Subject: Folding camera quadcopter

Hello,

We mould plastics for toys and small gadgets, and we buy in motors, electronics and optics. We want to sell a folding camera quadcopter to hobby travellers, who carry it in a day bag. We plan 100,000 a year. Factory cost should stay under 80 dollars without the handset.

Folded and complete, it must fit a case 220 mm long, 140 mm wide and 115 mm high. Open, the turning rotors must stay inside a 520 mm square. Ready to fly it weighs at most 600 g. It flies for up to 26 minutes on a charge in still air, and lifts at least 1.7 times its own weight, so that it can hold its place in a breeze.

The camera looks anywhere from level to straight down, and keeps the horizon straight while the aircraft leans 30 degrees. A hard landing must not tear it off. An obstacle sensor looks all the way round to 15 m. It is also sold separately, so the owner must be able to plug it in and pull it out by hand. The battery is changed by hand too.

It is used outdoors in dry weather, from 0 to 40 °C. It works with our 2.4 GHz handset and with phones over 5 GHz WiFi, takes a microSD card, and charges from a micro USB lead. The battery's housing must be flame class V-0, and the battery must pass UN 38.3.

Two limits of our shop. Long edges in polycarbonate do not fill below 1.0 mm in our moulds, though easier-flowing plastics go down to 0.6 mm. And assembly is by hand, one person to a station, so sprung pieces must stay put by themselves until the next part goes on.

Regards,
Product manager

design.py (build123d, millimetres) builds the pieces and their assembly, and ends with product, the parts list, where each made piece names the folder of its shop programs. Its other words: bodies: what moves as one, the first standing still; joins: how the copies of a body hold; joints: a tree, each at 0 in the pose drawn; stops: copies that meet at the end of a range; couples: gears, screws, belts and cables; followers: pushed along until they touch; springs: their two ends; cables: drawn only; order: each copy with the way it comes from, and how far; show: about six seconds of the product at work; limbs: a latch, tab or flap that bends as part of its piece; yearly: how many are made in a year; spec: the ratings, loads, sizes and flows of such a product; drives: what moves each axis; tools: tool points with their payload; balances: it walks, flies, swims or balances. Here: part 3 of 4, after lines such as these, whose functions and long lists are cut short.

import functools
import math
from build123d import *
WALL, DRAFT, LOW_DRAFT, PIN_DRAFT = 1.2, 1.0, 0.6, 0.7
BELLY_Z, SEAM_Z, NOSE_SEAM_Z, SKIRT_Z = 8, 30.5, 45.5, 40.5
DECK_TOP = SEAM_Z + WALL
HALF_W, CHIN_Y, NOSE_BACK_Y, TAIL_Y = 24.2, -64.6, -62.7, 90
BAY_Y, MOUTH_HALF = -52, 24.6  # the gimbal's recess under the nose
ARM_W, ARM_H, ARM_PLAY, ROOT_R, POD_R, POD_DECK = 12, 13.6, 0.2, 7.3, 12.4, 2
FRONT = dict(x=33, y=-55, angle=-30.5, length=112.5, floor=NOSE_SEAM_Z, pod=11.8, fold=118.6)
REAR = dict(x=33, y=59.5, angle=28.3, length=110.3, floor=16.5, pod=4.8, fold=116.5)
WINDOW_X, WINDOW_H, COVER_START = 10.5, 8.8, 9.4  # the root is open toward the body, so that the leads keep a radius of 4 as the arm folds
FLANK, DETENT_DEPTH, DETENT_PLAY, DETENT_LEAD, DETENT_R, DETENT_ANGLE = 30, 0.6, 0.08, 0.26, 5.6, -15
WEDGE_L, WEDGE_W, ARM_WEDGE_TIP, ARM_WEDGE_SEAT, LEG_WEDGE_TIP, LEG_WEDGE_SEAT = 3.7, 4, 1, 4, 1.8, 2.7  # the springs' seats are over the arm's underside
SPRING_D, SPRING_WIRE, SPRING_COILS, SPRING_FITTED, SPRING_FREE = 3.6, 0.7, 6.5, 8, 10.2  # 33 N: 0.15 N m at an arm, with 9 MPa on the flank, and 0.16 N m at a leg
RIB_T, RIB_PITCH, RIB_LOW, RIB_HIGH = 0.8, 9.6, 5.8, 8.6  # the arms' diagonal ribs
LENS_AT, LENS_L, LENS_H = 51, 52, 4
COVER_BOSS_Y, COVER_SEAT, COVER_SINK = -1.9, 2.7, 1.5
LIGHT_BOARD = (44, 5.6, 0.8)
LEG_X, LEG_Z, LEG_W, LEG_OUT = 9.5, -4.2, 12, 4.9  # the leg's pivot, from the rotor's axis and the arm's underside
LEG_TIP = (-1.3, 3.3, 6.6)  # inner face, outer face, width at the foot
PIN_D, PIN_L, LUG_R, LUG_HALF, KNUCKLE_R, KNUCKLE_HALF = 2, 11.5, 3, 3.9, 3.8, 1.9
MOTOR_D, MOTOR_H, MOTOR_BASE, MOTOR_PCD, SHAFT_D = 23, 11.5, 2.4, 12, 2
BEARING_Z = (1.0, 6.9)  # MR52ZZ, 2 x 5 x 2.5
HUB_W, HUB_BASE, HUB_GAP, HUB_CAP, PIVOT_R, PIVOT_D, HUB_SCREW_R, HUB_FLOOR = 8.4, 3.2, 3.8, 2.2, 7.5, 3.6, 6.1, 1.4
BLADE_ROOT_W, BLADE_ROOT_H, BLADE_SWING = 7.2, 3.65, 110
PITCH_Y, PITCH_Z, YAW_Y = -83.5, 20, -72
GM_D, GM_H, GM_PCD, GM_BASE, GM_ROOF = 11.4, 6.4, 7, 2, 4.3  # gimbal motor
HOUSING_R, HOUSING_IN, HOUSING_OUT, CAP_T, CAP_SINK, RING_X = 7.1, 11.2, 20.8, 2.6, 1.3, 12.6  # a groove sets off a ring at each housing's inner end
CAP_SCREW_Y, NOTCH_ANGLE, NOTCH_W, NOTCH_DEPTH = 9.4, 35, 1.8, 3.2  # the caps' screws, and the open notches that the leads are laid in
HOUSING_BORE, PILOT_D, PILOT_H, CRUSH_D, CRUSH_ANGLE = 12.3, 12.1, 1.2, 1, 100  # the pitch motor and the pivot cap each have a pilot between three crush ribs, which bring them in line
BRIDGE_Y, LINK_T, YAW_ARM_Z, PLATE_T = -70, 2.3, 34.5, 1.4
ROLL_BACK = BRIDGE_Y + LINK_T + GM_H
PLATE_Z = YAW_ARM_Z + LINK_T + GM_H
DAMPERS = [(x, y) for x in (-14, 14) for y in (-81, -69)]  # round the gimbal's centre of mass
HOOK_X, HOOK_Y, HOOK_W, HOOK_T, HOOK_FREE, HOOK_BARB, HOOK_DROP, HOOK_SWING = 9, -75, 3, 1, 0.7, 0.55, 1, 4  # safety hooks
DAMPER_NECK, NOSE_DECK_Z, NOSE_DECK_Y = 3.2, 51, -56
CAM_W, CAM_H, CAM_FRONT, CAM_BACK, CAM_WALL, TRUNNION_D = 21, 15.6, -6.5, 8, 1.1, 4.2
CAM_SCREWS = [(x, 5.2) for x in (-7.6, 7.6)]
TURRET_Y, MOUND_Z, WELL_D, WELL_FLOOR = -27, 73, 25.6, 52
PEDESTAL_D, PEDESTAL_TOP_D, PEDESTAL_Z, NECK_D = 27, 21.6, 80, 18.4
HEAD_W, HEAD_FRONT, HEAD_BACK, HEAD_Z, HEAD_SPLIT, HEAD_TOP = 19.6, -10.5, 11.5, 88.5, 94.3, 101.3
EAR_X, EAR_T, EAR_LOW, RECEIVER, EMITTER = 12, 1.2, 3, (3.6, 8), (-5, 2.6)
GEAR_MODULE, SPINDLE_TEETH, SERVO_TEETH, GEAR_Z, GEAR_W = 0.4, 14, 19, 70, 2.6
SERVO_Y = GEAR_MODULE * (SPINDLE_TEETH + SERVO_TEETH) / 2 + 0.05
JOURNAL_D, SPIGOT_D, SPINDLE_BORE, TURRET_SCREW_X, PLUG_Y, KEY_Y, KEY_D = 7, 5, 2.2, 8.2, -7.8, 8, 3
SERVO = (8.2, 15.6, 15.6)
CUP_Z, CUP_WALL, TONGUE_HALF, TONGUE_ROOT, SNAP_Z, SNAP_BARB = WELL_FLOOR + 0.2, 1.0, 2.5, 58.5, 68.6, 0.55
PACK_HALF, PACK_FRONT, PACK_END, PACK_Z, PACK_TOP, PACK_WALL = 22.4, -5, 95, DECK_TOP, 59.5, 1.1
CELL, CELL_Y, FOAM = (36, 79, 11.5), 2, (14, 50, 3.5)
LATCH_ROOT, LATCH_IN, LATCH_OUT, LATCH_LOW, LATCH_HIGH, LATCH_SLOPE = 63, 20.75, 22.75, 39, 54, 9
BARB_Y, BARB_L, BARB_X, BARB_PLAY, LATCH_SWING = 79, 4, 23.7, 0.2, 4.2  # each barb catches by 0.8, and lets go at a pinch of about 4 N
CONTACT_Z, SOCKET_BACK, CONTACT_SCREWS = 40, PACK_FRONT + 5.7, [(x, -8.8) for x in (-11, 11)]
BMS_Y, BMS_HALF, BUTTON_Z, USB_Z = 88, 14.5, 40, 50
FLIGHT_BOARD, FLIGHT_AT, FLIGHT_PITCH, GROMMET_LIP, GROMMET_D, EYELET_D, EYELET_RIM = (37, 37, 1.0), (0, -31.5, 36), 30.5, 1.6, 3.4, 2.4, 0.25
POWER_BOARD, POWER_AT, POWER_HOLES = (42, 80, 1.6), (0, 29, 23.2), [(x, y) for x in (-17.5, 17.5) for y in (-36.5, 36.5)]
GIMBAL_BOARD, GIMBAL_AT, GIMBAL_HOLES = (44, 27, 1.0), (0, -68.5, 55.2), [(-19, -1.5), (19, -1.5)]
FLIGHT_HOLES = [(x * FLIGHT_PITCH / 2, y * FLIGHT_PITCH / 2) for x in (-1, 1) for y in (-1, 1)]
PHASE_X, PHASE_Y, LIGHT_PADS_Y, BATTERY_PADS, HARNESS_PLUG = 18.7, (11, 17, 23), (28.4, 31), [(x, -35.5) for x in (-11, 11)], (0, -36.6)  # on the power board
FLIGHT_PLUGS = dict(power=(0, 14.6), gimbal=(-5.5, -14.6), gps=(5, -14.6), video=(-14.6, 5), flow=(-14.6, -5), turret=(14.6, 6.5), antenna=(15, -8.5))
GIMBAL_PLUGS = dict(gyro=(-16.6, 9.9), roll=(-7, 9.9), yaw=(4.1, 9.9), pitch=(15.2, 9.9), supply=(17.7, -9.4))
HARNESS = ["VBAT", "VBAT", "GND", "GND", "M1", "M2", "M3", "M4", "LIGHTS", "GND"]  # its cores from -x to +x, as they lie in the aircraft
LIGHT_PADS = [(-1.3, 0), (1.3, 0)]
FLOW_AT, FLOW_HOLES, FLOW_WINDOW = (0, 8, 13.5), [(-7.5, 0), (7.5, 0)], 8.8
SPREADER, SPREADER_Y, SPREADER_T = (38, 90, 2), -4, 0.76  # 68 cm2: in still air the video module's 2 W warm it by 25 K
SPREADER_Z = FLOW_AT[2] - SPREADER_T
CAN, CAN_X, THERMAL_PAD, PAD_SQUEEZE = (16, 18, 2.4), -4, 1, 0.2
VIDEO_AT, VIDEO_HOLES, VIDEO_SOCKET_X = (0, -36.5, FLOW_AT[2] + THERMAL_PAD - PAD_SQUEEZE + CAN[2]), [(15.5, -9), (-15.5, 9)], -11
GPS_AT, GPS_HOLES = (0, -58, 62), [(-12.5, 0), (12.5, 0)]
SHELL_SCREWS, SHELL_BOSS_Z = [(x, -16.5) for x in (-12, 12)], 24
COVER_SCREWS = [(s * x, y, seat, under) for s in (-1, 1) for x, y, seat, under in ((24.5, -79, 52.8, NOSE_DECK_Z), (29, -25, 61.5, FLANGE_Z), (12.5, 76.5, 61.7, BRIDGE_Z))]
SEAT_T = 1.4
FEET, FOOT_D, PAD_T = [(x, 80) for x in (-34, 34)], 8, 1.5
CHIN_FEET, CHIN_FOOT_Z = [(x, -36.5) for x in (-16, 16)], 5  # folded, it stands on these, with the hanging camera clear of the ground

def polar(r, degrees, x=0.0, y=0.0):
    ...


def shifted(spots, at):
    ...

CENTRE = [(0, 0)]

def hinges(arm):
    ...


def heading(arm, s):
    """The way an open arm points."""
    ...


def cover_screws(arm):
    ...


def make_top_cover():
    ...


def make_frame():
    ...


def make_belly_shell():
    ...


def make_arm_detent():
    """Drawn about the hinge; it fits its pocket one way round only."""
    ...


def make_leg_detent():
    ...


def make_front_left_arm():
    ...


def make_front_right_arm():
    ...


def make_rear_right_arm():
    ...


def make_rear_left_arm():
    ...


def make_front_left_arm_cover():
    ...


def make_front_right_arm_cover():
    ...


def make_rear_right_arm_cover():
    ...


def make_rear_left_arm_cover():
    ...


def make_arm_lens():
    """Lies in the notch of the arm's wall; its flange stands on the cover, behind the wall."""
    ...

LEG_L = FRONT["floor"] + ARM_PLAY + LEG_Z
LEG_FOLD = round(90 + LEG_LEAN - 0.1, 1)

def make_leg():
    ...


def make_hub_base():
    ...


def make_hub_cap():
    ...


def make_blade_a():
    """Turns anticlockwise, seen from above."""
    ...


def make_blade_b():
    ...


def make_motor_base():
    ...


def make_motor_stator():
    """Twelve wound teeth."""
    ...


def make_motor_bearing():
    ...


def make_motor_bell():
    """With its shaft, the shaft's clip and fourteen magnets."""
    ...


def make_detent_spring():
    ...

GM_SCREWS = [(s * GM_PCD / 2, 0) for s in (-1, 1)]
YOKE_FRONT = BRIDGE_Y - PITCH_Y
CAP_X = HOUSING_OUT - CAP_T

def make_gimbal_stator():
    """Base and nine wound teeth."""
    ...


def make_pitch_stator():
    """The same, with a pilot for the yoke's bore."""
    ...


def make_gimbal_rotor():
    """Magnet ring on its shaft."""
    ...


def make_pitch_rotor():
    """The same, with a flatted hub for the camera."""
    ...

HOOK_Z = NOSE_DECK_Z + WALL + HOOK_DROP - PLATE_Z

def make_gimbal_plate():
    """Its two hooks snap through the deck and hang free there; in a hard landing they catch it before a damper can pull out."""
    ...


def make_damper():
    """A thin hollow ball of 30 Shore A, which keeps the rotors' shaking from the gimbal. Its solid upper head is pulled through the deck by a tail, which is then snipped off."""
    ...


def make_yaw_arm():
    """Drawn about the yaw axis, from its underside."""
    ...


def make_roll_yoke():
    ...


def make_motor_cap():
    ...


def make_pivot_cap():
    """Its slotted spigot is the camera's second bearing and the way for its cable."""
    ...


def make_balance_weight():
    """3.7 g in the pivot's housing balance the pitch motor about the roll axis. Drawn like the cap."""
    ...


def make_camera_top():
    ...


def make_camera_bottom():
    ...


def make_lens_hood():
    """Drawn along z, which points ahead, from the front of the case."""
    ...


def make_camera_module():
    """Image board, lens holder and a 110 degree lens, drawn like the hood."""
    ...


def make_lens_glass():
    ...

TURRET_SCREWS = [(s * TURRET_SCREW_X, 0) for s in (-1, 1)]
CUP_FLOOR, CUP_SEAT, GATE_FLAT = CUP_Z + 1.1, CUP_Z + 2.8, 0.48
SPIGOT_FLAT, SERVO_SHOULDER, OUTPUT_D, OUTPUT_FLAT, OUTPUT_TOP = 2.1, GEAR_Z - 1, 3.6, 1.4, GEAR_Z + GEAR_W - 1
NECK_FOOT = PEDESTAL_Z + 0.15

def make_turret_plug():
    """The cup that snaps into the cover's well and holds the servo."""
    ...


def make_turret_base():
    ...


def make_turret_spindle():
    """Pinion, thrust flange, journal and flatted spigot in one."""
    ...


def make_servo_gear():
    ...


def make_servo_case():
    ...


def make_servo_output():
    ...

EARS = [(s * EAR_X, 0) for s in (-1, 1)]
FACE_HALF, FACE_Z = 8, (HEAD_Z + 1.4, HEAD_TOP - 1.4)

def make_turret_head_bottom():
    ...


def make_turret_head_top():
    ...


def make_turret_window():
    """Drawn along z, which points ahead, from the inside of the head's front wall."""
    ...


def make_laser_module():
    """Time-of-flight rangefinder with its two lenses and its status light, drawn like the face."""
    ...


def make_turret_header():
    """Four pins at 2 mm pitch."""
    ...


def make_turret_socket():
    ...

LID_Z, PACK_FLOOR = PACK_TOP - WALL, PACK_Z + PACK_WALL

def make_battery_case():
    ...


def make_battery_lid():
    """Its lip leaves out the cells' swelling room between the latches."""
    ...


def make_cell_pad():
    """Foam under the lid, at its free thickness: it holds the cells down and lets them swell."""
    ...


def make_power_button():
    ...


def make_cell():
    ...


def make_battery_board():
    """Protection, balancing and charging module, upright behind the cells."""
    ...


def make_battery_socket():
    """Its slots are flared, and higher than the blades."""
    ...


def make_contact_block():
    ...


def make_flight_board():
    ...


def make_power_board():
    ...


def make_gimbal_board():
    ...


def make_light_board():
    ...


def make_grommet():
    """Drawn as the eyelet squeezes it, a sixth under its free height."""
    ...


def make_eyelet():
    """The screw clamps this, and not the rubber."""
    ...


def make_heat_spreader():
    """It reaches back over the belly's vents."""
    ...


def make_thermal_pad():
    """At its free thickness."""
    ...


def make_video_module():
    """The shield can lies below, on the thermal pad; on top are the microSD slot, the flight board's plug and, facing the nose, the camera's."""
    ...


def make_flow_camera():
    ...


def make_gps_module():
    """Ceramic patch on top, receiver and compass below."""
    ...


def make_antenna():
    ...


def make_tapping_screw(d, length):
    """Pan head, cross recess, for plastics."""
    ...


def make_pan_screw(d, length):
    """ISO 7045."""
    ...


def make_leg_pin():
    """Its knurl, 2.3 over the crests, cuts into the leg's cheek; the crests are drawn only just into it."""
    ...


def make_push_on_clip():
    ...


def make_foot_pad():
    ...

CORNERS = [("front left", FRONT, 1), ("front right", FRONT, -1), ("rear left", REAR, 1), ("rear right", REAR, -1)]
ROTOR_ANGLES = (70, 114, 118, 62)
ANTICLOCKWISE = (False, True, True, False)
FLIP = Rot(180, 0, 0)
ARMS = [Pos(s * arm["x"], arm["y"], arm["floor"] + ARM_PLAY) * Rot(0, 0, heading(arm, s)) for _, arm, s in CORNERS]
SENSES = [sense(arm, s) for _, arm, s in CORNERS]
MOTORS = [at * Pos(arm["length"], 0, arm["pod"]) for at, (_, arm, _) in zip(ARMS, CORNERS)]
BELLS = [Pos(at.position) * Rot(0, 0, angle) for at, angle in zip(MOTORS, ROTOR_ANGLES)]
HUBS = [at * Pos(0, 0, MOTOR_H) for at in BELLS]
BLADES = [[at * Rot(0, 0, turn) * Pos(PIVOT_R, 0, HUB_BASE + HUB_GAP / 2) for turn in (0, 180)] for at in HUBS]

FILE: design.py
LEGS = [at * Pos(FRONT["length"] + LEG_X, 0, LEG_Z) for at in ARMS[:2]]
DETENTS = [at * Rot(0, 0, hand * DETENT_ANGLE) for at, hand in zip(ARMS, SENSES)] + [at * Pos(0, 0, -LEG_Z) for at in LEGS]
SPRINGS = [at * Pos(DETENT_R, 0, ARM_WEDGE_SEAT) for at in DETENTS[:4]] + [at * Pos(0, 0, LEG_WEDGE_SEAT) for at in DETENTS[4:]]
LENSES = [at * Pos(LENS_AT, 0, 0) * Rot(0, 0, 90 - 90 * hand) for at, hand in zip(ARMS, SENSES)]
LIGHTS = [at * Pos(0, 0.5, WALL) for at in LENSES]
WEB_LEAN = math.degrees(math.atan((LEG_OUT - LEG_TIP[1]) / (LEG_L - 3)))
ANTENNAS = [at * Pos(LEG_OUT - WALL, 0, -3) * Rot(0, WEB_LEAN, 0) * Pos(0, 0, -4) for at in LEGS]
CAMERA = Pos(0, PITCH_Y, PITCH_Z)
AHEAD = Rot(90, 0, 0)  # z to the nose
YAW_MOTOR = Pos(0, YAW_Y, PLATE_Z) * FLIP
ROLL_MOTOR = Pos(0, ROLL_BACK, PITCH_Z) * AHEAD
PITCH_MOTOR = CAMERA * Plane((CAP_X, 0, 0), x_dir=(0, 0, -1), z_dir=(-1, 0, 0)).location
PITCH_HUB = CAMERA * Plane((CAP_X, 0, 0), x_dir=(0, -1, 0), z_dir=(-1, 0, 0)).location
CAPS = [CAMERA * Plane((s * CAP_X, 0, 0), x_dir=(0, 1, 0), z_dir=(s, 0, 0)).location for s in (1, -1)]
HOOD = CAMERA * Pos(0, CAM_FRONT, 0) * AHEAD
TURRET = Pos(0, TURRET_Y, 0)
FACE = TURRET * Pos(0, HEAD_FRONT + 1.05, sum(FACE_Z) / 2) * AHEAD
UP, DOWN, FORE, AFT = [0, 0, 1], [0, 0, -1], [0, -1, 0], [0, 1, 0]


def spots(at, points, z, turn=Location()):
    return [at * Pos(x, y, z) * turn for x, y in points]


def xyz(at, *point):
    return [round(v, 3) for v in (at * Pos(*point or (0, 0, 0))).position]


def way(at, *direction):
    return [round(b - a, 4) for a, b in zip(at.position, (at * Pos(*direction)).position)]


HERE = Location()
# Each screw: its name, its size and where its copies stand. All machine screws have a locking patch, which their sizes don't say
SCREWS = {
    "Hinge screw": ("TAPPING 2x12", [p for arm in (FRONT, REAR) for p in spots(HERE, hinges(arm)[::-1], arm["floor"] - WALL, FLIP)]),
    "Shell screw": ("TAPPING 2x6", spots(HERE, SHELL_SCREWS, SHELL_BOSS_Z - SEAT_T, FLIP) + [Pos(x, y, seat) * FLIP for x, y, seat, _ in COVER_SCREWS]
                    + spots(Pos(POWER_AT), POWER_HOLES, -POWER_BOARD[2], FLIP)),
    "Arm screw": ("TAPPING 1.7x6", [at * Pos(x, hand * y, COVER_SINK) * FLIP for at, hand, (_, arm, _) in zip(ARMS, SENSES, CORNERS) for x, y in cover_screws(arm)]),
    "Motor screw": ("ISO7045 M2x4", [p for at in MOTORS for p in spots(at, [polar(MOTOR_PCD / 2, a) for a in range(45, 360, 90)], -POD_DECK, FLIP)]),
    "Hub screw, thread lock": ("ISO7045 M1.6x3", [p for at in HUBS for p in spots(at, [(0, s * HUB_SCREW_R) for s in (-1, 1)], HUB_FLOOR)]),
    "Blade screw": ("TAPPING 1.7x6", [p for at in HUBS for p in spots(at, [(s * PIVOT_R, 0) for s in (-1, 1)], 1.5, FLIP)]),
    "Flight board screw": ("TAPPING 1.7x8", spots(Pos(FLIGHT_AT), FLIGHT_HOLES, FLIGHT_BOARD[2] + GROMMET_LIP + EYELET_RIM)),
    "Video screw": ("TAPPING 1.7x6", spots(Pos(VIDEO_AT), VIDEO_HOLES, 1)),
    "Module screw": ("TAPPING 1.7x5", spots(Pos(FLOW_AT), FLOW_HOLES, 1) + spots(Pos(GPS_AT), GPS_HOLES, 0, FLIP)
                     + spots(Pos(GIMBAL_AT), GIMBAL_HOLES, GIMBAL_BOARD[2]) + [at * Pos(CAP_SCREW_Y, 0, CAP_T - CAP_SINK) for at in CAPS]),
    "Contact screw": ("TAPPING 1.7x6", spots(HERE, CONTACT_SCREWS, CONTACT_Z + 0.5)),
    "Gimbal screw": ("ISO7045 M1.6x3", spots(YAW_MOTOR, GM_SCREWS, -PLATE_T, FLIP) + spots(PITCH_MOTOR, GM_SCREWS, CAP_SINK - CAP_T, FLIP)),
    "Link screw": ("ISO7045 M1.6x4", spots(YAW_MOTOR, GM_SCREWS, GM_H + LINK_T) + spots(ROLL_MOTOR, GM_SCREWS, -LINK_T, FLIP) + spots(ROLL_MOTOR, GM_SCREWS, GM_H + LINK_T)),
    "Case screw": ("TAPPING 1.4x4", spots(CAMERA, CAM_SCREWS, -WALL, FLIP) + spots(TURRET, EARS, HEAD_SPLIT + EAR_T)),
    "Turret screw": ("TAPPING 1.7x6", spots(TURRET, TURRET_SCREWS, CUP_SEAT - WALL, FLIP)),
    "Servo screw": ("ISO7045 M1.6x4", [TURRET * Pos(0, SERVO_Y, GEAR_Z + GEAR_W)]),
}


@functools.cache
def standard_screw(size):
    d, length = map(float, size.split()[1].lstrip("M").split("x"))
    return make_tapping_screw(d, length) if size.startswith("TAPPING") else make_pan_screw(d, length)


def screws(name):
    size, places = SCREWS[name]
    return [at * standard_screw(size) for at in places]


def copies(piece, places):
    return [at * piece for at in places]


if __name__ == "__main__":
    lens = make_arm_lens()
    assembly = Compound(children=[
        HERE * make_frame(),  # Frame-1
        HERE * make_top_cover(),  # Top cover-1
        HERE * make_belly_shell(),  # Belly shell-1
        *copies(make_foot_pad(), spots(HERE, FEET, PAD_T) + spots(HERE, CHIN_FEET, CHIN_FOOT_Z)),  # Foot pad
        ARMS[0] * make_front_left_arm(),  # Front left arm-1
        ARMS[1] * make_front_right_arm(),  # Front right arm-1
        ARMS[2] * make_rear_left_arm(),  # Rear left arm-1
        ARMS[3] * make_rear_right_arm(),  # Rear right arm-1
        ARMS[0] * make_front_left_arm_cover(),  # Front left arm cover-1
        ARMS[1] * make_front_right_arm_cover(),  # Front right arm cover-1
        ARMS[2] * make_rear_left_arm_cover(),  # Rear left arm cover-1
        ARMS[3] * make_rear_right_arm_cover(),  # Rear right arm cover-1
        *copies(lens, LENSES[:2]),  # Front lens
        *copies(lens, LENSES[2:]),  # Rear lens
        *copies(make_light_board(), LIGHTS),  # Light board
        *copies(make_arm_detent(), DETENTS[:4]),  # Arm detent
        *copies(make_leg_detent(), DETENTS[4:]),  # Leg detent
        *copies(make_detent_spring(), SPRINGS),  # Detent spring
        *copies(make_leg(), LEGS),  # Leg
        *copies(make_leg_pin(), [at * Pos(0, PIN_L / 2, 0) * AHEAD for at in LEGS]),  # Leg pin
        *copies(make_antenna(), ANTENNAS),  # Antenna
        *copies(make_motor_base(), MOTORS),  # Motor base
        *copies(make_motor_stator(), MOTORS),  # Motor stator
        *copies(make_motor_bearing(), [at * Pos(0, 0, z) for at in MOTORS for z in BEARING_Z]),  # Motor bearing
        *copies(make_motor_bell(), BELLS),  # Motor bell
        *copies(make_hub_base(), HUBS),  # Hub base
        *copies(make_hub_cap(), HUBS),  # Hub cap
        *copies(make_blade_a(), BLADES[1] + BLADES[2]),  # Blade A
        *copies(make_blade_b(), BLADES[0] + BLADES[3]),  # Blade B
        Pos(0, YAW_Y, PLATE_Z) * make_gimbal_plate(),  # Gimbal plate-1
        *copies(make_damper(), spots(HERE, DAMPERS, PLATE_Z)),  # Damper
        *copies(make_gimbal_stator(), [YAW_MOTOR, ROLL_MOTOR]),  # Gimbal stator
        *copies(make_gimbal_rotor(), [YAW_MOTOR, ROLL_MOTOR]),  # Gimbal rotor
        PITCH_MOTOR * make_pitch_stator(),  # Pitch stator-1
        PITCH_HUB * make_pitch_rotor(),  # Pitch rotor-1
        Pos(0, YAW_Y, YAW_ARM_Z) * make_yaw_arm(),  # Yaw arm-1
        CAMERA * make_roll_yoke(),  # Roll yoke-1
        CAPS[0] * make_motor_cap(),  # Motor cap-1
        CAPS[1] * make_pivot_cap(),  # Pivot cap-1
        CAPS[1] * make_balance_weight(),  # Balance weight-1
        CAMERA * make_camera_top(),  # Camera top-1
        CAMERA * make_camera_bottom(),  # Camera bottom-1
        HOOD * make_lens_hood(),  # Lens hood-1
        HOOD * make_lens_glass(),  # Lens glass-1
        HOOD * make_camera_module(),  # Camera module-1
        TURRET * make_turret_plug(),  # Turret plug-1
        TURRET * make_turret_base(),  # Turret base-1
        TURRET * make_turret_spindle(),  # Turret spindle-1
        TURRET * make_servo_case(),  # Servo case-1
        TURRET * Pos(0, SERVO_Y, 0) * make_servo_output(),  # Servo output-1
        TURRET * Pos(0, SERVO_Y, 0) * make_servo_gear(),  # Servo gear-1
        TURRET * make_turret_head_bottom(),  # Turret head bottom-1
        TURRET * Pos(0, 0, NECK_FOOT + 3) * make_push_on_clip(),  # Spindle clip-1
        TURRET * make_turret_head_top(),  # Turret head top-1
        FACE * make_turret_window(),  # Turret window-1
        FACE * make_laser_module(),  # Laser module-1
        TURRET * Pos(0, PLUG_Y, 0) * make_turret_header(),  # Turret header-1
        TURRET * Pos(0, PLUG_Y, 0) * make_turret_socket(),  # Turret socket-1
        HERE * make_battery_case(),  # Battery case-1
        HERE * make_battery_lid(),  # Battery lid-1
        *copies(make_cell(), [Pos(0, CELL_Y, PACK_FLOOR + k * CELL[2]) for k in (0, 1)]),  # Cell
        Pos(0, CELL_Y + 5, LID_Z) * make_cell_pad(),  # Cell pad-1
        HERE * make_battery_board(),  # Battery module-1
        Pos(0, PACK_END - 2.5, BUTTON_Z) * Rot(-90, 0, 0) * make_power_button(),  # Power button-1
        HERE * make_battery_socket(),  # Battery socket-1
        HERE * make_contact_block(),  # Contact block-1
        Pos(FLIGHT_AT) * make_flight_board(),  # Flight board-1
        *copies(make_grommet(), spots(Pos(FLIGHT_AT), FLIGHT_HOLES, 0)),  # Grommet
        *copies(make_eyelet(), spots(Pos(FLIGHT_AT), FLIGHT_HOLES, 0)),  # Eyelet
        Pos(POWER_AT) * Rot(0, 180, 0) * make_power_board(),  # Power board-1
        Pos(GIMBAL_AT) * make_gimbal_board(),  # Gimbal board-1
        Pos(0, SPREADER_Y, SPREADER_Z) * make_heat_spreader(),  # Heat spreader-1
        Pos(CAN_X, VIDEO_AT[1], FLOW_AT[2]) * make_thermal_pad(),  # Thermal pad-1
        Pos(VIDEO_AT) * make_video_module(),  # Video module-1
        Pos(FLOW_AT) * make_flow_camera(),  # Flow camera-1
        Pos(GPS_AT) * make_gps_module(),  # GPS module-1
        *screws("Hinge screw"),  # Hinge screw
        *screws("Shell screw"),  # Shell screw
        *screws("Arm screw"),  # Arm screw
        *screws("Motor screw"),  # Motor screw
        *screws("Hub screw, thread lock"),  # Hub screw, thread lock
        *screws("Blade screw"),  # Blade screw
        *screws("Flight board screw"),  # Flight board screw
        *screws("Video screw"),  # Video screw
        *screws("Module screw"),  # Module screw
        *screws("Contact screw"),  # Contact screw
        *screws("Gimbal screw"),  # Gimbal screw
        *screws("Link screw"),  # Link screw
        *screws("Case screw"),  # Case screw
        *screws("Turret screw"),  # Turret screw
        *screws("Servo screw"),  # Servo screw
    ])


# ---- Cables
# Soldered leads are staked to their boards with neutral silicone, which is left out

def on(body, at, *points):
    """Stations of a lead on one body: x, y, z and, where it matters, the way it runs there."""
    return [(body, (at * Pos(*p[:3])).position, Vector(way(at, *p[3:])) if p[3:] else None) for p in points]


def with_ways(stations):
    """A station that names no way runs along the circle through its neighbours."""
    for k, (body, point, direction) in enumerate(stations):
        if direction is None:
            a, b = point - stations[max(k - 1, 0)][1], stations[min(k + 1, len(stations) - 1)][1] - point
            direction = a * b.length ** 2 + b * a.length ** 2 if a.length and b.length else a + b
        yield body, point, direction.normalized()


def lead(d, colour, stations):
    return {"d": d, "finish": f"{colour} rubber", "through": [[body, [round(v, 2) for v in point], [round(v, 3) for v in direction]] for body, point, direction in with_ways(stations)]}


def cores(d, colours, stations):
    """The cores of one lead, laid close together."""
    nest = sorted((Vector(i + j / 2, j * math.sin(math.radians(60))) * d for i in range(-2, 3) for j in range(-2, 3)), key=lambda v: round(v.length, 3))[:len(colours)]
    middle, sideways, sections = sum(nest, Vector()) / len(nest), Vector(1, 2, 3), []
    for body, point, direction in with_ways(stations):
        sideways = (sideways - direction * sideways.dot(direction)).normalized()
        sections.append((body, Plane(point, sideways, direction)))
    return [lead(d, colour, [(body, section.from_local_coords(spot - middle), section.z_dir) for body, section in sections]) for colour, spot in zip(colours, nest)]


def inside(*points):
    return on("frame", HERE, *points)


PHASE_D, THIN_D, COAX_D, PACK_LEAD_D, STRIP_T, SIGNAL_D, CORE_D = 1.1, 0.7, 0.8, 1.8, 0.4, 0.5, 0.3
LANE_Y, SIDE_LANE, INNER_LANE, WALL_WAY = 4, 21.3, 19.7, 6.5
PLUG_TOP = FLIGHT_AT[2] + FLIGHT_BOARD[2] + 4.25
VIDEO_TOP = VIDEO_AT[2] + 1
FOUR_WAYS = ("red", "black", "white", "yellow")


def flight_plug(name):
    return (*shifted([FLIGHT_PLUGS[name]], FLIGHT_AT)[0], PLUG_TOP, 0, 0, 1)

def corner_leads(k):
    """Three phases, two leads for the light and, in front, the antenna's, stacked along the arm's wall. From the window in the root to the body they lie free:
    round the sleeve when the arm is open, and in a quarter circle of radius 4.5 when it is folded. All but the antenna's are soldered on the power board's open lower face."""
    (name, arm, s), hand = CORNERS[k], SENSES[k]
    length, pod, floor, board = arm["length"], arm["pod"], arm["floor"] + ARM_PLAY, POWER_AT[2] - POWER_BOARD[2]
    in_arm = lambda *points: on(f"{name} arm", ARMS[k], *[[v * hand if i % 3 == 1 else v for i, v in enumerate(p)] for p in points])
    in_body = lambda *points: inside(*[[v * s if i % 3 == 0 else v for i, v in enumerate(p)] for p in points])
    root, aft = lambda z: in_arm((WINDOW_X + 1.5, LANE_Y, z, -1, 0, 0)), -math.copysign(1, arm["y"])
    wall = lambda z: (HALF_W + 0.4, arm["y"] + aft * WALL_WAY, floor + z, -1, -0.25 * aft, 0)
    down = lambda z, lane: in_body(wall(z), (INNER_LANE - 0.2 * lane, -49.2 + 0.3 * lane, floor + z - 5 - 0.2 * lane, 0, 0.1, -1), (SIDE_LANE, -48 + lane, DECK_TOP, 0, 0.05, -1))

    def from_front(z, lane, pad):
        """Down beside the flight board, and back under the deck in a bow that takes up the slack of folding."""
        level, low = VIDEO_TOP + 5 + lane, 14.4 + lane
        return down(z, lane) + in_body((15.5, -42 + lane / 2, level + 1), (11.5, -34, level, 0, 1, 0), (16, -25, level - 0.7), (SIDE_LANE, -13, low, 0.1, 1, -0.1),
                                       (SIDE_LANE, pad - 9, low, 0, 1, 0), (PHASE_X, pad, board, -0.4, 0.5, 1))

    def from_rear(z, lane, pad):
        """In a loop of slack under the board."""
        low = 12 + lane
        return in_body(wall(min(z, 2.2 + lane / 2)), (15, 58.5, low + 2), (7.5, 62, low, -1, 0, 0), (1.5, 56, low, 0, -1, 0), (9, 50 + (pad - 50) / 4, low + 1, 1, (pad - 50) / 20, 0.2), (PHASE_X, pad, board, 0.6, 0, 1))

    to_board = lambda z, lane, y: root(z) + (from_front(z, lane, POWER_AT[1] - y) if arm is FRONT else from_rear(z, lane, POWER_AT[1] + y))
    leads = []
    for j, colour in enumerate(("black", "red", "yellow")):
        y, z = (1 - j) * 1.15, 2.2 + 1.2 * j
        if arm is FRONT:
            motor = in_arm((length - 7.2, y, pod + 2.4, -0.6, 0, -1), (length - 12, y, pod - 2.6, -1, 0, -0.7), (length - 22, 2.6 + y, z + 1.8), (length - 36, LANE_Y, z, -1, 0, 0))
        else:
            motor = in_arm((length - 7.2, y, pod + 2.4, -0.6, 0, -1), (length - 13.5, y, 2.3, -1, 0, -0.1), (length - 22, 2.4 + y, z + 0.3, -1, 0.15, 0), (length - 36, LANE_Y, z, -1, 0, 0))
        leads.append(lead(PHASE_D, colour, motor + to_board(z, 1.2 * j, PHASE_Y[j])))
    for j, colour in enumerate(("red", "black")):
        x = LENS_AT + hand * LIGHT_PADS[j][0]
        light = in_arm((x, 0.5, WALL + LIGHT_BOARD[2], -0.2, 0, 1), (x - 4.5, 1.6 + 0.8 * j, RIB_LOW - 1, -1, 0.2, 0), (28, 1.6 + 0.8 * j, RIB_LOW - 1, -1, 0, 0))
        leads.append(lead(THIN_D, colour, light + to_board(5.8 + 0.8 * j, 3.5 + 0.8 * j, LIGHT_PADS_Y[j])))
    if arm is FRONT:
        pivot, z = length + LEG_X, 7.6
        aerial = on(f"{name} leg", LEGS[k], (2.8, 0, -8.4, -1, 0.45 * hand, 0)) + in_arm((pivot - 4.1, 3, WALL / 2, 0.05, 0, 1), (pivot - 7.9, 2.8, 4.6, -1, 0, 0), (length - 14, 2.2, 3, -1, 0, 0), (27, 2.6, 3.4, -1, 0, 0))
        x, y, _ = flight_plug("antenna")[:3]
        rest = (in_body(wall(z), (17, -51, 51), (10, -48.5, 47), (10.5, -43, 44), (x, y, PLUG_TOP - 3, 0.6, 0.3, -1)) if s > 0 else
                in_body(wall(z), (INNER_LANE, -49.8, 48.5, 0, 0, -1), (INNER_LANE + 0.3, -49.6, 30, 0, 0, -1), (9, -47.5, 23.5, -1, 0.1, -0.1), (4.5, -43, 22, 0, 1, -0.2), (10, -38.5, 21, 1, 0, 0), (18.6, -43, VIDEO_TOP, 0.6, -0.4, -1)))
        leads.append(lead(COAX_D, "grey", aerial + root(z) + rest))
    return leads


def gimbal_leads():
    """Seven cores for each motor, four for the gyro and ten micro-coaxial ones for the video. They come with their plugs on and pass no closed hole:
    they are laid in the notches, taped to the yoke's bridge, and from there hang free, 50 long, beside the yaw arm and up behind the deck."""
    level, rise = GIMBAL_AT[2] + GIMBAL_BOARD[2] + 1.5, NOSE_DECK_Y + 1.8

    def plug(name):
        x, mouth = GIMBAL_PLUGS[name][0], GIMBAL_AT[1] + GIMBAL_PLUGS[name][1] + 2.6
        return inside((x, mouth + 2.3, level - 2.3, 0, 0, 1), (x, mouth, level, 0, -1, 0))

    def loop(s, x):
        """From the notch in a housing to the side of the yaw arm."""
        notch = (s * x, *polar(HOUSING_R + 0.4, NOTCH_ANGLE), 0, *polar(1, NOTCH_ANGLE))
        return (on("gimbal roll", CAMERA, notch, (s * x, 9.6, 4.9), (s * 12.5, YOKE_FRONT + 0.4, 3.8), (s * 5, YOKE_FRONT + 1, 3.8, -s, 0, 0), (s * 1.8, YOKE_FRONT + 0.8, 6.6, 0, 0, 1))
                + on("gimbal yaw", HERE, (s * 10, -65, 31, s, 0.9, 0)))

    up = lambda s: on("gimbal yaw", HERE, (s * 12.5, -58.5, 33)) + inside((s * 13.5, rise, 44, 0, 0, 1))
    yaw = inside((2, YAW_Y + 5.3, PLATE_Z - 1, 0.2, 1, 0), (3.4, -59, PLATE_Z - 0.6), (4, rise, 49, 0, 0.1, 1)) + plug("yaw")
    roll = on("gimbal yaw", HERE, (-2, ROLL_BACK - 1, PITCH_Z + 5.3, -0.3, 0, 1), (-5.5, -63, 29.5), (-9.6, -59.6, 32)) + inside((-9.5, rise, 43, 0, 0, 1)) + plug("roll")
    pitch = on("gimbal roll", CAMERA, (CAP_X - 1.2, *polar(PILOT_D / 2, NOTCH_ANGLE), 0, *polar(1, NOTCH_ANGLE))) + loop(1, CAP_X - 1.2) + up(1) + plug("pitch")
    x = CAP_X - (PILOT_H + NOTCH_DEPTH) / 2
    camera = on("camera", CAMERA, (-3, 0.3, 0, -1, 0, 0)) + on("gimbal roll", CAMERA, (2.2 - CAM_W / 2, 0, 0, -1, 0, 0), (2.4 - x, 0, 0, -1, 0, 0), (-x, *polar(2.6, NOTCH_ANGLE), 0, *polar(1, NOTCH_ANGLE))) + loop(-1, x)
    video = inside((-15.5, -59, 26), (VIDEO_SOCKET_X - 0.5, BAY_Y - 1, VIDEO_TOP + 1.2, 0.3, 1, -0.2), (VIDEO_SOCKET_X, VIDEO_AT[1] - 12.5, VIDEO_TOP + 1, 0, 1, 0))
    return ([core for stations in (yaw, roll, pitch) for core in cores(CORE_D, ["black"] * 7, stations)]
            + cores(CORE_D, ["black"] * 14, camera + video)[:10] + cores(CORE_D, ["black"] * 14, camera + up(-1) + plug("gyro"))[10:])


def pack_leads():
    """Over the cells run two copper strips, 8 x 0.3 in film, which leave them their room to swell."""
    top, leads = LID_Z - STRIP_T, []
    for s, colour in ((1, "red"), (-1, "black")):
        leads += [lead(PACK_LEAD_D, colour, on("battery", HERE, (s * 10.5, CELL_Y + CELL[1], z), (s * 10.5, BMS_Y, z))) for z in (PACK_FLOOR + CELL[2] / 2, PACK_FLOOR + 1.5 * CELL[2])]
        leads.append(lead(STRIP_T, colour, on("battery", HERE, (s * 10.5, BMS_Y, 54.4, 0, -1, 1), (s * 11.5, CELL_Y + CELL[1], top, 0, -1, 0), (s * 11.5, CELL_Y + 1.9, top, 0, -1, 0),
                                              (s * 9, -1.5, top - 6, -s * 0.45, 0, -1), (s * 4.5, -1.5, CONTACT_Z + 4, -s * 0.35, 0, -1))))
        leads.append(lead(PACK_LEAD_D, colour, inside((s * 5.6, -9.9, CONTACT_Z - 3.5, 0, -0.45, -1), (s * 6.6, -10.8, SEAM_Z + 0.3, s * 0.35, 0.15, -1),
                                                      (-BATTERY_PADS[s < 0][0], POWER_AT[1] + BATTERY_PADS[0][1], POWER_AT[2], s * 0.7, 0.8, -0.7))))
    return leads


def signal_leads():
    """The harness from the power board, at the 1 mm pitch of its plugs, and the leads of the modules. That of the GPS has a loop of 70 beside the well, so that it is plugged with the cover off."""
    colours = [{"VBAT": "red", "GND": "black"}.get(net, "white") for net in HARNESS]
    harness = (flight_plug("power"), (0, -14.4, PLUG_TOP + 2.5, 0, 1, 0), (0, -11.9, PLUG_TOP, 0, 0, -1), (0, -11.9, 34, 0, 0, -1), (0, -14, 24, 0, 0, -1),
               (0, POWER_AT[1] + HARNESS_PLUG[1] - 2.6, POWER_AT[2] - POWER_BOARD[2] - 1.5, 0, 1, 0))
    supply = (*shifted([GIMBAL_PLUGS["supply"]], GIMBAL_AT)[0], GIMBAL_AT[2] + GIMBAL_BOARD[2] + 4.25, 0, 0, -1)
    gps = inside(flight_plug("gps"), (9, -43.5, 46), (17.5, -35, 51), (19, -20, 51.5), (18.5, -13, 56, 0, 0, 1), (18.5, -20, 60.5), (17.5, -36, 59.5), (10, -45, 56.5), (3, GPS_AT[1] + 8, GPS_AT[2] - 1.6, -0.2, -0.2, 1))
    modules = (
        inside(flight_plug("gimbal"), (-1, -46.5, 49), (13, -50, 54), (19, -53, 60), (19, -66, 63), (17.8, -74.6, 63.6), supply),
        inside(flight_plug("video"), (-17.1, -29.2, PLUG_TOP + 4), (-INNER_LANE, -32.2, PLUG_TOP - 0.5, 0, 0, -1), (-INNER_LANE - 0.3, -33.5, 29, 0, 0, -1), (-17.5, -35, VIDEO_TOP + 2.9, 0, 0, -1)),
        inside(flight_plug("flow"), (-17.1, -39.4, PLUG_TOP + 4), (-INNER_LANE, -41, PLUG_TOP - 0.5, 0, 0, -1), (-INNER_LANE - 0.3, -40, 29, 0, 0, -1), (-14, -37.5, 21.5), (-7, -30, 20), (-5, -15, 16.5),
               (0, FLOW_AT[1] - 6.5, FLOW_AT[2] + 1.8, 0, 1, 0)))
    return ([lead(THIN_D, colour, on("frame", Pos(k - (len(colours) - 1) / 2, 0, 0), *harness)) for k, colour in enumerate(colours)]
            + cores(SIGNAL_D, (*FOUR_WAYS, "green", "blue"), gps) + [core for stations in modules for core in cores(SIGNAL_D, FOUR_WAYS, stations)])


def turret_leads():
    """The socket's lead has a loop of 65 under and beside the well."""
    socket, pins = WELL_FLOOR - 4.6, CUP_Z + 4
    feed = inside(flight_plug("turret"), (10.5, -24, 45.5), (-2, -23.5, 46.5), (-12, -18.5, 47.5), (-18.5, -15, 52), (-19.5, -22, 56.5), (-17, -31.5, 52), (-9, -35, 45), (-3, -35, 43.8),
                  (0, TURRET_Y + PLUG_Y, socket, 0, 0, 1))
    return cores(SIGNAL_D, FOUR_WAYS, feed) + [core for stations in (
        on("frame", TURRET, (-1, PLUG_Y, pins, 0, 0, 1), (-2, SERVO_Y + 3.6 - SERVO[1], pins + 3.4, 0, 1, 0)),
        on("frame", TURRET, (1, PLUG_Y, pins, 0, 0, 1), (0.6, PLUG_Y, 62.5, -0.1, 0, 1), (0, -3.9, 66.9, 0, 1, 0.1), (0, 0, GEAR_Z, 0, 0, 1))
        + on("turret head", TURRET, (0, 0, sum(FACE_Z) / 2 - 5.2, 0, 0, 1))) for core in cores(SIGNAL_D, ("red", "black", "orange"), stations)]


# Rails
#   VBAT   7.6 V, 22 A at most (4 x 5 A, 1.4 A to the flight board): two cells > protection module with the switch > blade socket > contact block > 18 AWG leads > power board
#   +5V    2 A, step-down on the flight board, which the 10-way harness feeds: gimbal board, video module, flow camera, GPS, turret servo, rangefinder
#   +3V3   a regulator on each board: controllers, inertial sensor, barometer, receiver, Hall sensors, camera gyro
# Loads and sensors
#   four rotor motors, 5 A     a sensorless bridge each on the power board, held to 5 A by its shunt and commanded through the harness; three 24 AWG leads down each arm
#   four arm lights, 35 mA     the power board's low-side switch; two leads down each arm
#   three gimbal motors        three half bridges each on the gimbal board; a 7-way plug each, for the windings, the two Hall lines and their supply
#   camera                     video lead to the video module's plug in the bay's port, gyro lead to the gimbal board; both through the slotted pivot cap
#   turret servo, rangefinder  the flight board's turret plug > socket in the well > header; the rangefinder's lead rises through the spindle
#   antennas                   left leg to the receiver's U.FL socket, right leg to the video module
#   stopping                   by stick command, stall protection or the flight board's landing at 15% of charge; the pack's button cuts everything
CABLES = [*pack_leads(), *[cable for k in range(4) for cable in corner_leads(k)], *gimbal_leads(), *signal_leads(), *turret_leads()]

# ---- The product

GREY, BLACK = "#434446 plastic", "#1b1b1d plastic"
MOTOR = "brushless outrunner motor 1806, 1700 KV, 7.6 V 5 A, 12N14P, sensorless"
GIMBAL_MOTOR = "brushless gimbal motor 11.4 x 6.4, 24 ohm, with Hall angle encoder and two ball bearings"
PITCH_DRIVE = "brushless gimbal motor 11.4 x 6.4, 24 ohm, pilot and flatted hub, with Hall angle encoder and two ball bearings"
SERVO_NAME = "micro servo 2 g, 5 V, 30 mN m, 270 degrees, with potentiometer"


def made(name, material, finish=GREY, **more):
    return {name: {"folder": name.lower().replace(" ", "_"), "material": material, "finish": finish, **more}}


def bought(name, what, material, finish, grams, **more):
    return {name: {"bought": what, "material": material, "finish": finish, "grams": grams, **more}}


def tapped(points, d, pitch, z0, z1):
    return [{"male": False, "d": d, "pitch": pitch, "from": [x, y, z0], "to": [x, y, z1]} for x, y in points]


def some(name, *numbers):
    return [f"{name}-{n}" for n in numbers]


def put(names, direction, travel):
    return {"put": [names] if isinstance(names, str) else names, "from": direction, "travel": travel}


def corner(k):
    """The names of the copies at one corner."""
    name, arm, _ = CORNERS[k]
    first, n = sum(len(cover_screws(a)) for _, a, _ in CORNERS[:k]) + 1, k + 1
    pair = 1 if k < 2 else 3
    return dict(name=name, arm=f"{name.capitalize()} arm-1", cover=f"{name.capitalize()} arm cover-1", lens=f"{name.split()[0].capitalize()} lens-{k % 2 + 1}", light=f"Light board-{n}",
                wedge=f"Arm detent-{n}", spring=f"Detent spring-{n}", motor=[f"Motor base-{n}", f"Motor stator-{n}", *some("Motor bearing", 2 * n - 1, 2 * n)], bell=f"Motor bell-{n}",
                motor_screws=some("Motor screw", *range(4 * n - 3, 4 * n + 1)), arm_screws=some("Arm screw", *range(first, first + len(cover_screws(arm)))),
                hub=f"Hub base-{n}", cap=f"Hub cap-{n}", blades=some("Blade A" if ANTICLOCKWISE[k] else "Blade B", pair, pair + 1),
                hub_screws=some("Hub screw, thread lock", 2 * n - 1, 2 * n), blade_screws=some("Blade screw", 2 * n - 1, 2 * n))


def detent_spring(k, wedge, arm):
    return {"copy": f"Detent spring-{k + 1}", "from": [wedge, xyz(SPRINGS[k])], "to": [arm, xyz(SPRINGS[k], 0, 0, SPRING_FITTED)]}


def latch_limb(name, s):
    x0, x1 = sorted((s * (LATCH_IN - 0.5), s * (HALF_W + 0.5)))
    return {"name": f"{name} latch", "of": "Battery case-1", "box": [[x0, LATCH_ROOT + 0.1, LATCH_LOW - 1], [x1, PACK_END + 1, LID_Z + 1]],
            "at": [s * (LATCH_IN + LATCH_OUT) / 2, LATCH_ROOT + 0.1, (LATCH_LOW + LATCH_HIGH) / 2], "axis": [0, 0, s], "range": [0, LATCH_SWING]}


def hook_limb(name, s):
    x0, x1, y = *sorted((s * (HOOK_X - HOOK_T), s * (HOOK_X + 2 * HOOK_T))), HOOK_Y - YAW_Y
    return {"name": f"{name} hook", "of": "Gimbal plate-1", "box": [[x0, y - HOOK_W, PLATE_T + 0.1], [x1, y + HOOK_W, HOOK_Z + 2]],
            "at": [s * HOOK_X, HOOK_Y, PLATE_Z + PLATE_T + 0.1], "axis": [0, -s, 0], "range": [0, HOOK_SWING]}


def folded_rotor(k):
    """The rotor turned square to its arm, and both blades laid along it; at the rear they lean out, to pass the body and the folded leg."""
    name, arm, s = CORNERS[k]
    turn = (heading(arm, s) - ROTOR_ANGLES[k] + 180) % 180 - 90
    swing = lambda pivot, lean: round((heading(arm, s) + lean * SENSES[k] * (arm is REAR) - ROTOR_ANGLES[k] - turn - pivot) % 360 - 180, 1)
    return {f"{name} rotor": round(turn, 1), f"{name} blade 1": swing(0, 11), f"{name} blade 2": swing(180, 14.5)}


bodies, joints, stops, followers, springs, drives, joins, arm_groups, rotor_groups = {"frame": ["Frame-1"]}, [], [], [], [], [], [], [], []
for k, (name, arm, s) in enumerate(CORNERS):
    c, hand, n = corner(k), SENSES[k], k + 1
    leg_wedge, leg_spring = f"Leg detent-{n}", f"Detent spring-{n + 4}"
    bodies[f"{name} arm"] = [c["arm"], c["cover"], c["lens"], c["light"], c["spring"], *c["motor"], *c["motor_screws"], *c["arm_screws"]] + [leg_spring] * (arm is FRONT)
    bodies[f"{name} wedge"] = [c["wedge"]]
    bodies[f"{name} rotor"] = [c["bell"], c["hub"], c["cap"], *c["hub_screws"], *c["blade_screws"]]
    joints += [{"name": f"{name} fold", "type": "hinge", "on": "frame", "moves": f"{name} arm", "at": xyz(ARMS[k]), "axis": [0, 0, hand], "range": [0, arm["fold"]],
                "after": {**folded_rotor(k), **({f"{name} leg": LEG_FOLD} if arm is FRONT else {})}, "holds_by": [c["wedge"], "Belly shell-1"], "lifted": True},
               {"name": f"{name} detent", "type": "slide", "on": f"{name} arm", "moves": f"{name} wedge", "at": xyz(SPRINGS[k]), "axis": UP, "range": [0, DETENT_DEPTH + 0.1]},
               {"name": f"{name} rotor", "type": "hinge", "on": f"{name} arm", "moves": f"{name} rotor", "at": xyz(MOTORS[k]), "axis": UP}]
    for b in (0, 1):
        bodies[f"{name} blade {b + 1}"] = [c["blades"][b]]
        joints.append({"name": f"{name} blade {b + 1}", "type": "hinge", "on": f"{name} rotor", "moves": f"{name} blade {b + 1}", "at": xyz(BLADES[k][b]), "axis": UP,
                       "range": [-BLADE_SWING, BLADE_SWING], "holds_by": "load"})
        stops += [{"joint": f"{name} blade {b + 1}", "at": at, "between": [c["blades"][b], c["hub"]]} for at in (-BLADE_SWING, BLADE_SWING)]
    stops += [{"joint": f"{name} fold", "at": 0, "between": [c["arm"], "Frame-1" if arm is FRONT else "Belly shell-1"]},
              {"joint": f"{name} fold", "at": arm["fold"], "between": [c["arm"], "Frame-1" if arm is FRONT else "Belly shell-1"]}]
    followers.append({"joint": f"{name} detent", "between": [c["wedge"], "Belly shell-1"], "toward": -1})
    springs.append(detent_spring(k, f"{name} wedge", f"{name} arm"))
    # 12,900 rpm unloaded; with its propeller, at the controller's 5 A from the pack, it turns 7,000 rpm at 0.033 N m and lifts 260 g; it hovers at 4,900 rpm on 12.5 W
    drives.append({"joint": f"{name} rotor", "by": [f"Motor stator-{n}", c["bell"]], "rated": 0.028, "peak": 0.035, "speed": 42000})
    joins.append([c["light"], c["cover"], "glue"])
    arm_groups.append({"group": f"{name} cover", "steps": [{"put": [c["cover"]]}, put(c["light"], UP, 10)]})
    leg_steps = []
    if arm is FRONT:
        bodies.update({f"{name} leg": [f"Leg-{n}", f"Antenna-{n}", f"Leg pin-{n}"], f"{name} leg wedge": [leg_wedge]})
        joints += [{"name": f"{name} leg", "type": "hinge", "on": f"{name} arm", "moves": f"{name} leg", "at": xyz(LEGS[k]), "axis": way(LEGS[k], 0, 1, 0), "range": [0, LEG_FOLD],
                    "holds_by": [leg_wedge, f"Leg-{n}"], "lifted": True},
                   {"name": f"{name} leg detent", "type": "slide", "on": f"{name} arm", "moves": f"{name} leg wedge", "at": xyz(SPRINGS[k + 4]), "axis": UP, "range": [0, DETENT_DEPTH + 0.1]}]
        stops += [{"joint": f"{name} leg", "at": at, "between": [f"Leg-{n}", c["arm"]]} for at in (0, LEG_FOLD)]
        followers.append({"joint": f"{name} leg detent", "between": [leg_wedge, f"Leg-{n}"], "toward": -1})
        springs.append(detent_spring(k + 4, f"{name} leg wedge", f"{name} arm"))
        joins += [[f"Leg pin-{n}", f"Leg-{n}", "press"], [f"Antenna-{n}", f"Leg-{n}", "glue"]]
        arm_groups.append({"group": f"{name} leg", "steps": [{"put": [f"Leg-{n}"]}, put(f"Antenna-{n}", way(LEGS[k], -1, 0, 0), 12)]})
        leg_steps = [put(leg_spring, DOWN, 20), put(leg_wedge, DOWN, 10), put(f"@{name} leg", DOWN, 15), put(f"Leg pin-{n}", way(LEGS[k], 0, 1, 0), 15)]
    arm_groups += [{"group": f"{name} arm", "steps": [
        {"put": [c["arm"]]}, put([*c["motor"], c["bell"]], UP, 20), put(c["motor_screws"], DOWN, 20), put(c["lens"], DOWN, 10), put(f"@{name} cover", DOWN, 10), put(c["arm_screws"], DOWN, 12),
        *leg_steps, put(c["spring"], DOWN, 15), put(c["wedge"], DOWN, 8)]}]
    rotor_groups += [{"group": f"{name} propeller", "steps": [{"put": [c["cap"]]}, put(c["blades"], DOWN, 10), put(c["hub"], DOWN, 12), put(c["blade_screws"], DOWN, 10)]},
                     put(f"@{name} propeller", UP, 15), put(c["hub_screws"], UP, 15)]

BATTERY = ["Battery case-1", "Battery lid-1", "Cell-1", "Cell-2", "Cell pad-1", "Battery module-1", "Power button-1", "Battery socket-1"]
# The gimbal's plate floats on its dampers, the power button moves 0.25 and a bearing's inner ring turns; all three count as fixed here
bodies.update({
    "gimbal yaw": ["Gimbal rotor-1", "Yaw arm-1", "Gimbal stator-2", *some("Link screw", 1, 2, 3, 4)],
    "gimbal roll": ["Gimbal rotor-2", "Roll yoke-1", "Motor cap-1", "Pivot cap-1", "Balance weight-1", "Pitch stator-1", *some("Link screw", 5, 6), *some("Gimbal screw", 3, 4), *some("Module screw", 7, 8)],
    "camera": ["Pitch rotor-1", "Camera top-1", "Camera bottom-1", "Lens hood-1", "Lens glass-1", "Camera module-1", *some("Case screw", 1, 2)],
    "turret head": ["Turret spindle-1", "Spindle clip-1", "Turret head bottom-1", "Turret head top-1", "Turret window-1", "Laser module-1", *some("Case screw", 3, 4)],
    "servo gear": ["Servo output-1", "Servo gear-1", "Servo screw-1"],
    "battery": BATTERY})
joints += [
    {"name": "gimbal yaw", "type": "hinge", "on": "frame", "moves": "gimbal yaw", "at": xyz(YAW_MOTOR), "axis": UP, "range": [-25, 25]},
    {"name": "gimbal roll", "type": "hinge", "on": "gimbal yaw", "moves": "gimbal roll", "at": xyz(ROLL_MOTOR), "axis": AFT, "range": [-35, 35]},
    {"name": "gimbal pitch", "type": "hinge", "on": "gimbal roll", "moves": "camera", "at": xyz(CAMERA), "axis": [1, 0, 0], "range": [-30, 120]},  # level to straight down, and 30 more each way for the aircraft's lean
    {"name": "turret", "type": "hinge", "on": "frame", "moves": "turret head", "at": xyz(TURRET, 0, 0, PEDESTAL_Z), "axis": UP, "range": [-180, 180]},
    {"name": "turret servo", "type": "hinge", "on": "frame", "moves": "servo gear", "at": xyz(TURRET, 0, SERVO_Y, GEAR_Z), "axis": UP},  # it has 270 degrees, and follows the turret through 265 of them
    {"name": "battery", "type": "slide", "on": "frame", "moves": "battery", "at": [0, PACK_END, BUTTON_Z], "axis": AFT, "range": [0, 100], "comes_out": True, "after": {"left latch": LATCH_SWING, "right latch": LATCH_SWING},
     "holds_by": ["Battery case-1", "Frame-1"]}]
stops.append({"joint": "battery", "at": 0, "between": ["Battery case-1", "Frame-1"]})
# 6 mN m per ampere, and 5 V across 24 ohm
drives += [{"joint": joint, "by": by, "rated": 0.0009, "peak": 0.00125, "speed": 120}
           for joint, by in (("gimbal yaw", ["Gimbal stator-1", "Gimbal rotor-1"]), ("gimbal roll", ["Gimbal stator-2", "Gimbal rotor-2"]), ("gimbal pitch", ["Pitch stator-1", "Pitch rotor-1"]))]
drives.append({"joint": "turret", "by": ["Servo case-1", "Servo output-1"], "rated": 0.008, "peak": 0.02, "speed": 400})
# The battery's lid is welded by ultrasound, and the ridge that melts is left out; the turret's snap is made to let go by hand
joins += [*[[pad, "Belly shell-1", "glue"] for pad in some("Foot pad", 1, 2, 3, 4)], ["Lens hood-1", "Camera module-1", "glue"], ["Lens hood-1", "Camera bottom-1", "glue"],
          ["Servo case-1", "Turret plug-1", "glue"], ["Turret header-1", "Turret plug-1", "glue"], ["Turret socket-1", "Top cover-1", "glue"], ["Turret plug-1", "Top cover-1", "snap"],
          ["Spindle clip-1", "Turret spindle-1", "clamp"], ["Laser module-1", "Turret head bottom-1", "glue"],
          ["Battery lid-1", "Battery case-1", "weld"], ["Battery socket-1", "Battery case-1", "glue"], ["Battery module-1", "Battery case-1", "glue"], ["Lens glass-1", "Lens hood-1", "glue"],
          ["Cell pad-1", "Battery lid-1", "glue"], ["Pitch rotor-1", "Camera top-1", "glue"], ["Balance weight-1", "Roll yoke-1", "glue"], ["Thermal pad-1", "Heat spreader-1", "glue"]]

order = [
    {"put": ["Frame-1"]}, put("Contact block-1", UP, 35), put(some("Contact screw", 1, 2), UP, 30),
    {"group": "flight board", "steps": [{"put": ["Flight board-1"]}, put(some("Grommet", 1, 2, 3, 4), UP, 6), put(some("Eyelet", 1, 2, 3, 4), UP, 6)]}, put("@flight board", UP, 35), put(some("Flight board screw", 1, 2, 3, 4), UP, 35),
    put("Power board-1", DOWN, 15), put(some("Shell screw", *range(9, 13)), DOWN, 15),
    *arm_groups, *[put(f"@{name} arm", DOWN, 16) for name, _, _ in CORNERS],
    {"group": "belly", "steps": [{"put": ["Belly shell-1"]}, put("Heat spreader-1", UP, 40), put("Thermal pad-1", UP, 40), put("Video module-1", UP, 40), put("Flow camera-1", UP, 40), put(some("Video screw", 1, 2) + some("Module screw", 1, 2), UP, 40),
                                 put(some("Foot pad", 1, 2, 3, 4), DOWN, 5)]},
    put("@belly", DOWN, 50), put(some("Hinge screw", 1, 2, 3, 4) + some("Shell screw", 1, 2), DOWN, 50),
    {"group": "pitch motor", "steps": [{"put": ["Motor cap-1"]}, put(["Pitch stator-1", "Pitch rotor-1"], [-1, 0, 0], 10), put(some("Gimbal screw", 3, 4), [1, 0, 0], 8)]},
    {"group": "lens", "steps": [{"put": ["Lens hood-1"]}, put("Camera module-1", AFT, 12), put("Lens glass-1", FORE, 4)]},
    {"group": "gimbal", "steps": [
        {"put": ["Yaw arm-1"]}, put(["Gimbal stator-1", "Gimbal rotor-1"], UP, 10), put(some("Link screw", 1, 2), DOWN, 25),
        put(["Gimbal stator-2", "Gimbal rotor-2"], FORE, 25), put(some("Link screw", 3, 4), AFT, 8), put("Roll yoke-1", FORE, 15), put(some("Link screw", 5, 6), FORE, 25),
        put("@pitch motor", [1, 0, 0], 15), put("Balance weight-1", [-1, 0, 0], 12), put("Pivot cap-1", [-1, 0, 0], 15), put("Module screw-7", [1, 0, 0], 8), put("Module screw-8", [-1, 0, 0], 8),
        {"put": ["Camera top-1"], "path": [[0, 0, 3], [0, -25, 0]]}, put("@lens", DOWN, 20), put("Camera bottom-1", DOWN, 15), put(some("Case screw", 1, 2), DOWN, 15),
        put("Gimbal plate-1", UP, 8), put(some("Gimbal screw", 1, 2), UP, 8), put(some("Damper", 1, 2, 3, 4), UP, 8)]},
    put("@gimbal", DOWN, 60), put("Gimbal board-1", UP, 15), put(some("Module screw", 5, 6), UP, 15),  # the board follows once the dampers' tails are pulled through the open deck
    {"group": "top", "steps": [{"put": ["Top cover-1"]}, put("Turret socket-1", DOWN, 10), put("GPS module-1", DOWN, 20), put(some("Module screw", 3, 4), DOWN, 20)]},
    put("@top", UP, 25), put(some("Shell screw", *range(3, 9)), DOWN, 62),  # once all leads are plugged into the boards under it
    {"group": "optics", "steps": [{"put": ["Laser module-1"]}, put("Turret window-1", FORE, 6)]},
    {"group": "pedestal", "steps": [{"put": ["Turret base-1"]}, put("Turret spindle-1", DOWN, 35), put("Turret head bottom-1", UP, 10), put("Spindle clip-1", UP, 15),
                                    put("@optics", UP, 12), put("Turret head top-1", UP, 12), put(some("Case screw", 3, 4), UP, 12)]},
    {"group": "turret", "steps": [{"put": ["Turret plug-1"]}, put("Turret header-1", UP, 30), put(["Servo case-1", "Servo output-1"], UP, 25), put("Servo gear-1", UP, 8), put("Servo screw-1", UP, 8),
                                  put("@pedestal", UP, 25), put(some("Turret screw", 1, 2), DOWN, 12)]},
    put("@turret", UP, 30),
    {"group": "lid", "steps": [{"put": ["Battery lid-1"]}, put("Cell pad-1", DOWN, 6)]},
    {"group": "pack", "steps": [{"put": ["Battery case-1"]}, put("Battery socket-1", UP, 30), {"put": ["Power button-1"], "path": [[0, -3, 0], [0, 0, 25]]},
                                put("Battery module-1", UP, 30), put("Cell-1", UP, 30), put("Cell-2", UP, 20), put("@lid", UP, 8)]},
    put("@pack", AFT, 105), *rotor_groups]

SPIN = lambda turns: {f"{name} rotor": 360 * turns * (1 if up else -1) for (name, _, _), up in zip(CORNERS, ANTICLOCKWISE)}

product = {
    "name": "SG906 MAX folding camera quadcopter drone",
    "yearly": 100000,
    "balances": True,  # it flies
    "pieces": {
        **made("Frame", "ABS"), **made("Top cover", "ABS"), **made("Belly shell", "ABS"),
        **{key: piece for name, _, _ in CORNERS for what in ("arm", "arm cover") for key, piece in made(f"{name.capitalize()} {what}", "PC-ABS").items()},
        **made("Front lens", "PC", "#b3361f plastic", folder="arm_lens"), **made("Rear lens", "PC", "#2f8a4a plastic", folder="arm_lens"),
        **made("Leg", "PC-ABS"), **made("Detent spring", "spring steel", "steel"),
        **made("Arm detent", "acetal (POM)", "white plastic"), **made("Leg detent", "acetal (POM)", "white plastic"), **made("Balance weight", "zinc", "zinc"),
        **made("Hub base", "PA6-GF30", BLACK), **made("Hub cap", "PA6-GF30"), **made("Blade A", "PA6", "#5b524e plastic"), **made("Blade B", "PA6", "#5b524e plastic"),
        **made("Gimbal plate", "PC", BLACK), **made("Damper", "silicone", "black rubber"), **made("Yaw arm", "PA6-GF30", BLACK), **made("Roll yoke", "PA6-GF30"),
        **made("Motor cap", "PA6-GF30"), **made("Pivot cap", "acetal (POM)"), **made("Camera top", "ABS", BLACK), **made("Camera bottom", "ABS", BLACK), **made("Lens hood", "ABS", "#6d6e72 plastic"),
        **made("Turret plug", "ABS"), **made("Turret base", "ABS"), **made("Turret spindle", "acetal (POM)", "white plastic"), **made("Servo gear", "acetal (POM)", "white plastic"),
        **made("Turret head bottom", "ABS"), **made("Turret head top", "ABS"), **made("Turret window", "PC", "#35211e plastic"),
        **made("Battery case", "ABS V0"), **made("Battery lid", "ABS V0"), **made("Power button", "ABS V0", BLACK),
        **bought("Grommet", "silicone isolating grommet for a 3.4 hole", "silicone", "black rubber", 0.06), **made("Heat spreader", "aluminium 5052-H32", "aluminium"),
        **{key: piece for name in ("Flight board", "Power board", "Gimbal board", "Light board") for key, piece in made(name, "FR4", "green").items()},
        **bought("Motor base", MOTOR, "aluminium", "#2a2a2c paint", 2.4, threads=tapped([polar(MOTOR_PCD / 2, a) for a in range(45, 360, 90)], 2, 0.4, 0, MOTOR_BASE)),
        **bought("Motor stator", MOTOR, "steel", "copper", 9), **bought("Motor bearing", MOTOR, "steel", "steel", 0.2),
        **bought("Motor bell", MOTOR, "steel", "#77797c paint", 8.2, threads=tapped([(0, s * HUB_SCREW_R) for s in (-1, 1)], 1.6, 0.35, MOTOR_H, MOTOR_H - 1.6)),
        **bought("Gimbal stator", GIMBAL_MOTOR, "steel", "#2a2a2c paint", 2, threads=tapped(GM_SCREWS, 1.6, 0.35, 0, GM_BASE)),
        **bought("Gimbal rotor", GIMBAL_MOTOR, "steel", "#2a2a2c paint", 1.8, threads=tapped(GM_SCREWS, 1.6, 0.35, GM_H, GM_ROOF)),
        **bought("Pitch stator", PITCH_DRIVE, "steel", "#2a2a2c paint", 2, threads=tapped(GM_SCREWS, 1.6, 0.35, 0, GM_BASE)), **bought("Pitch rotor", PITCH_DRIVE, "steel", "#2a2a2c paint", 2),
        **bought("Servo case", SERVO_NAME, "ABS", "#2c4fa0 plastic", 2), **bought("Servo output", SERVO_NAME, "acetal (POM)", "white plastic", 0.2, threads=tapped(CENTRE, 1.6, 0.35, OUTPUT_TOP, OUTPUT_TOP - 4)),
        **bought("Spindle clip", f"push-on retaining clip for a {SPIGOT_D} mm shaft", "spring steel", "steel", 0.1), **bought("Leg pin", f"end-knurled pin {PIN_D} x {PIN_L}", "stainless steel 304", "steel", 0.3),
        **bought("Camera module", "camera module 4096 x 3072, 110 degree lens, with gyro, 3.3 V 0.5 W", "glass", "#10161c plastic", 3.5),
        **bought("Lens glass", "cover glass 12 x 0.55, anti-reflection coated", "glass", "clear", 0.15),
        **bought("Laser module", "laser rangefinder module, 20 m, class 1, 5 V 0.5 W", "glass", "#8d8f92 plastic", 4),
        **bought("Video module", "5 GHz WiFi video module with microSD slot, 5 V 2 W", "FR4", "#1f3f7a plastic", 8),
        **bought("Flow camera", "optical flow camera module 1280 x 720, 5 V 0.3 W", "FR4", BLACK, 1.8),
        **bought("GPS module", "GPS and GLONASS receiver module with patch antenna and compass, 5 V 0.2 W", "FR4", "#c9b79a plastic", 9),
        **bought("Antenna", "self-adhesive strip antenna 2.4 and 5 GHz with coaxial lead", "FR4", BLACK, 0.3),
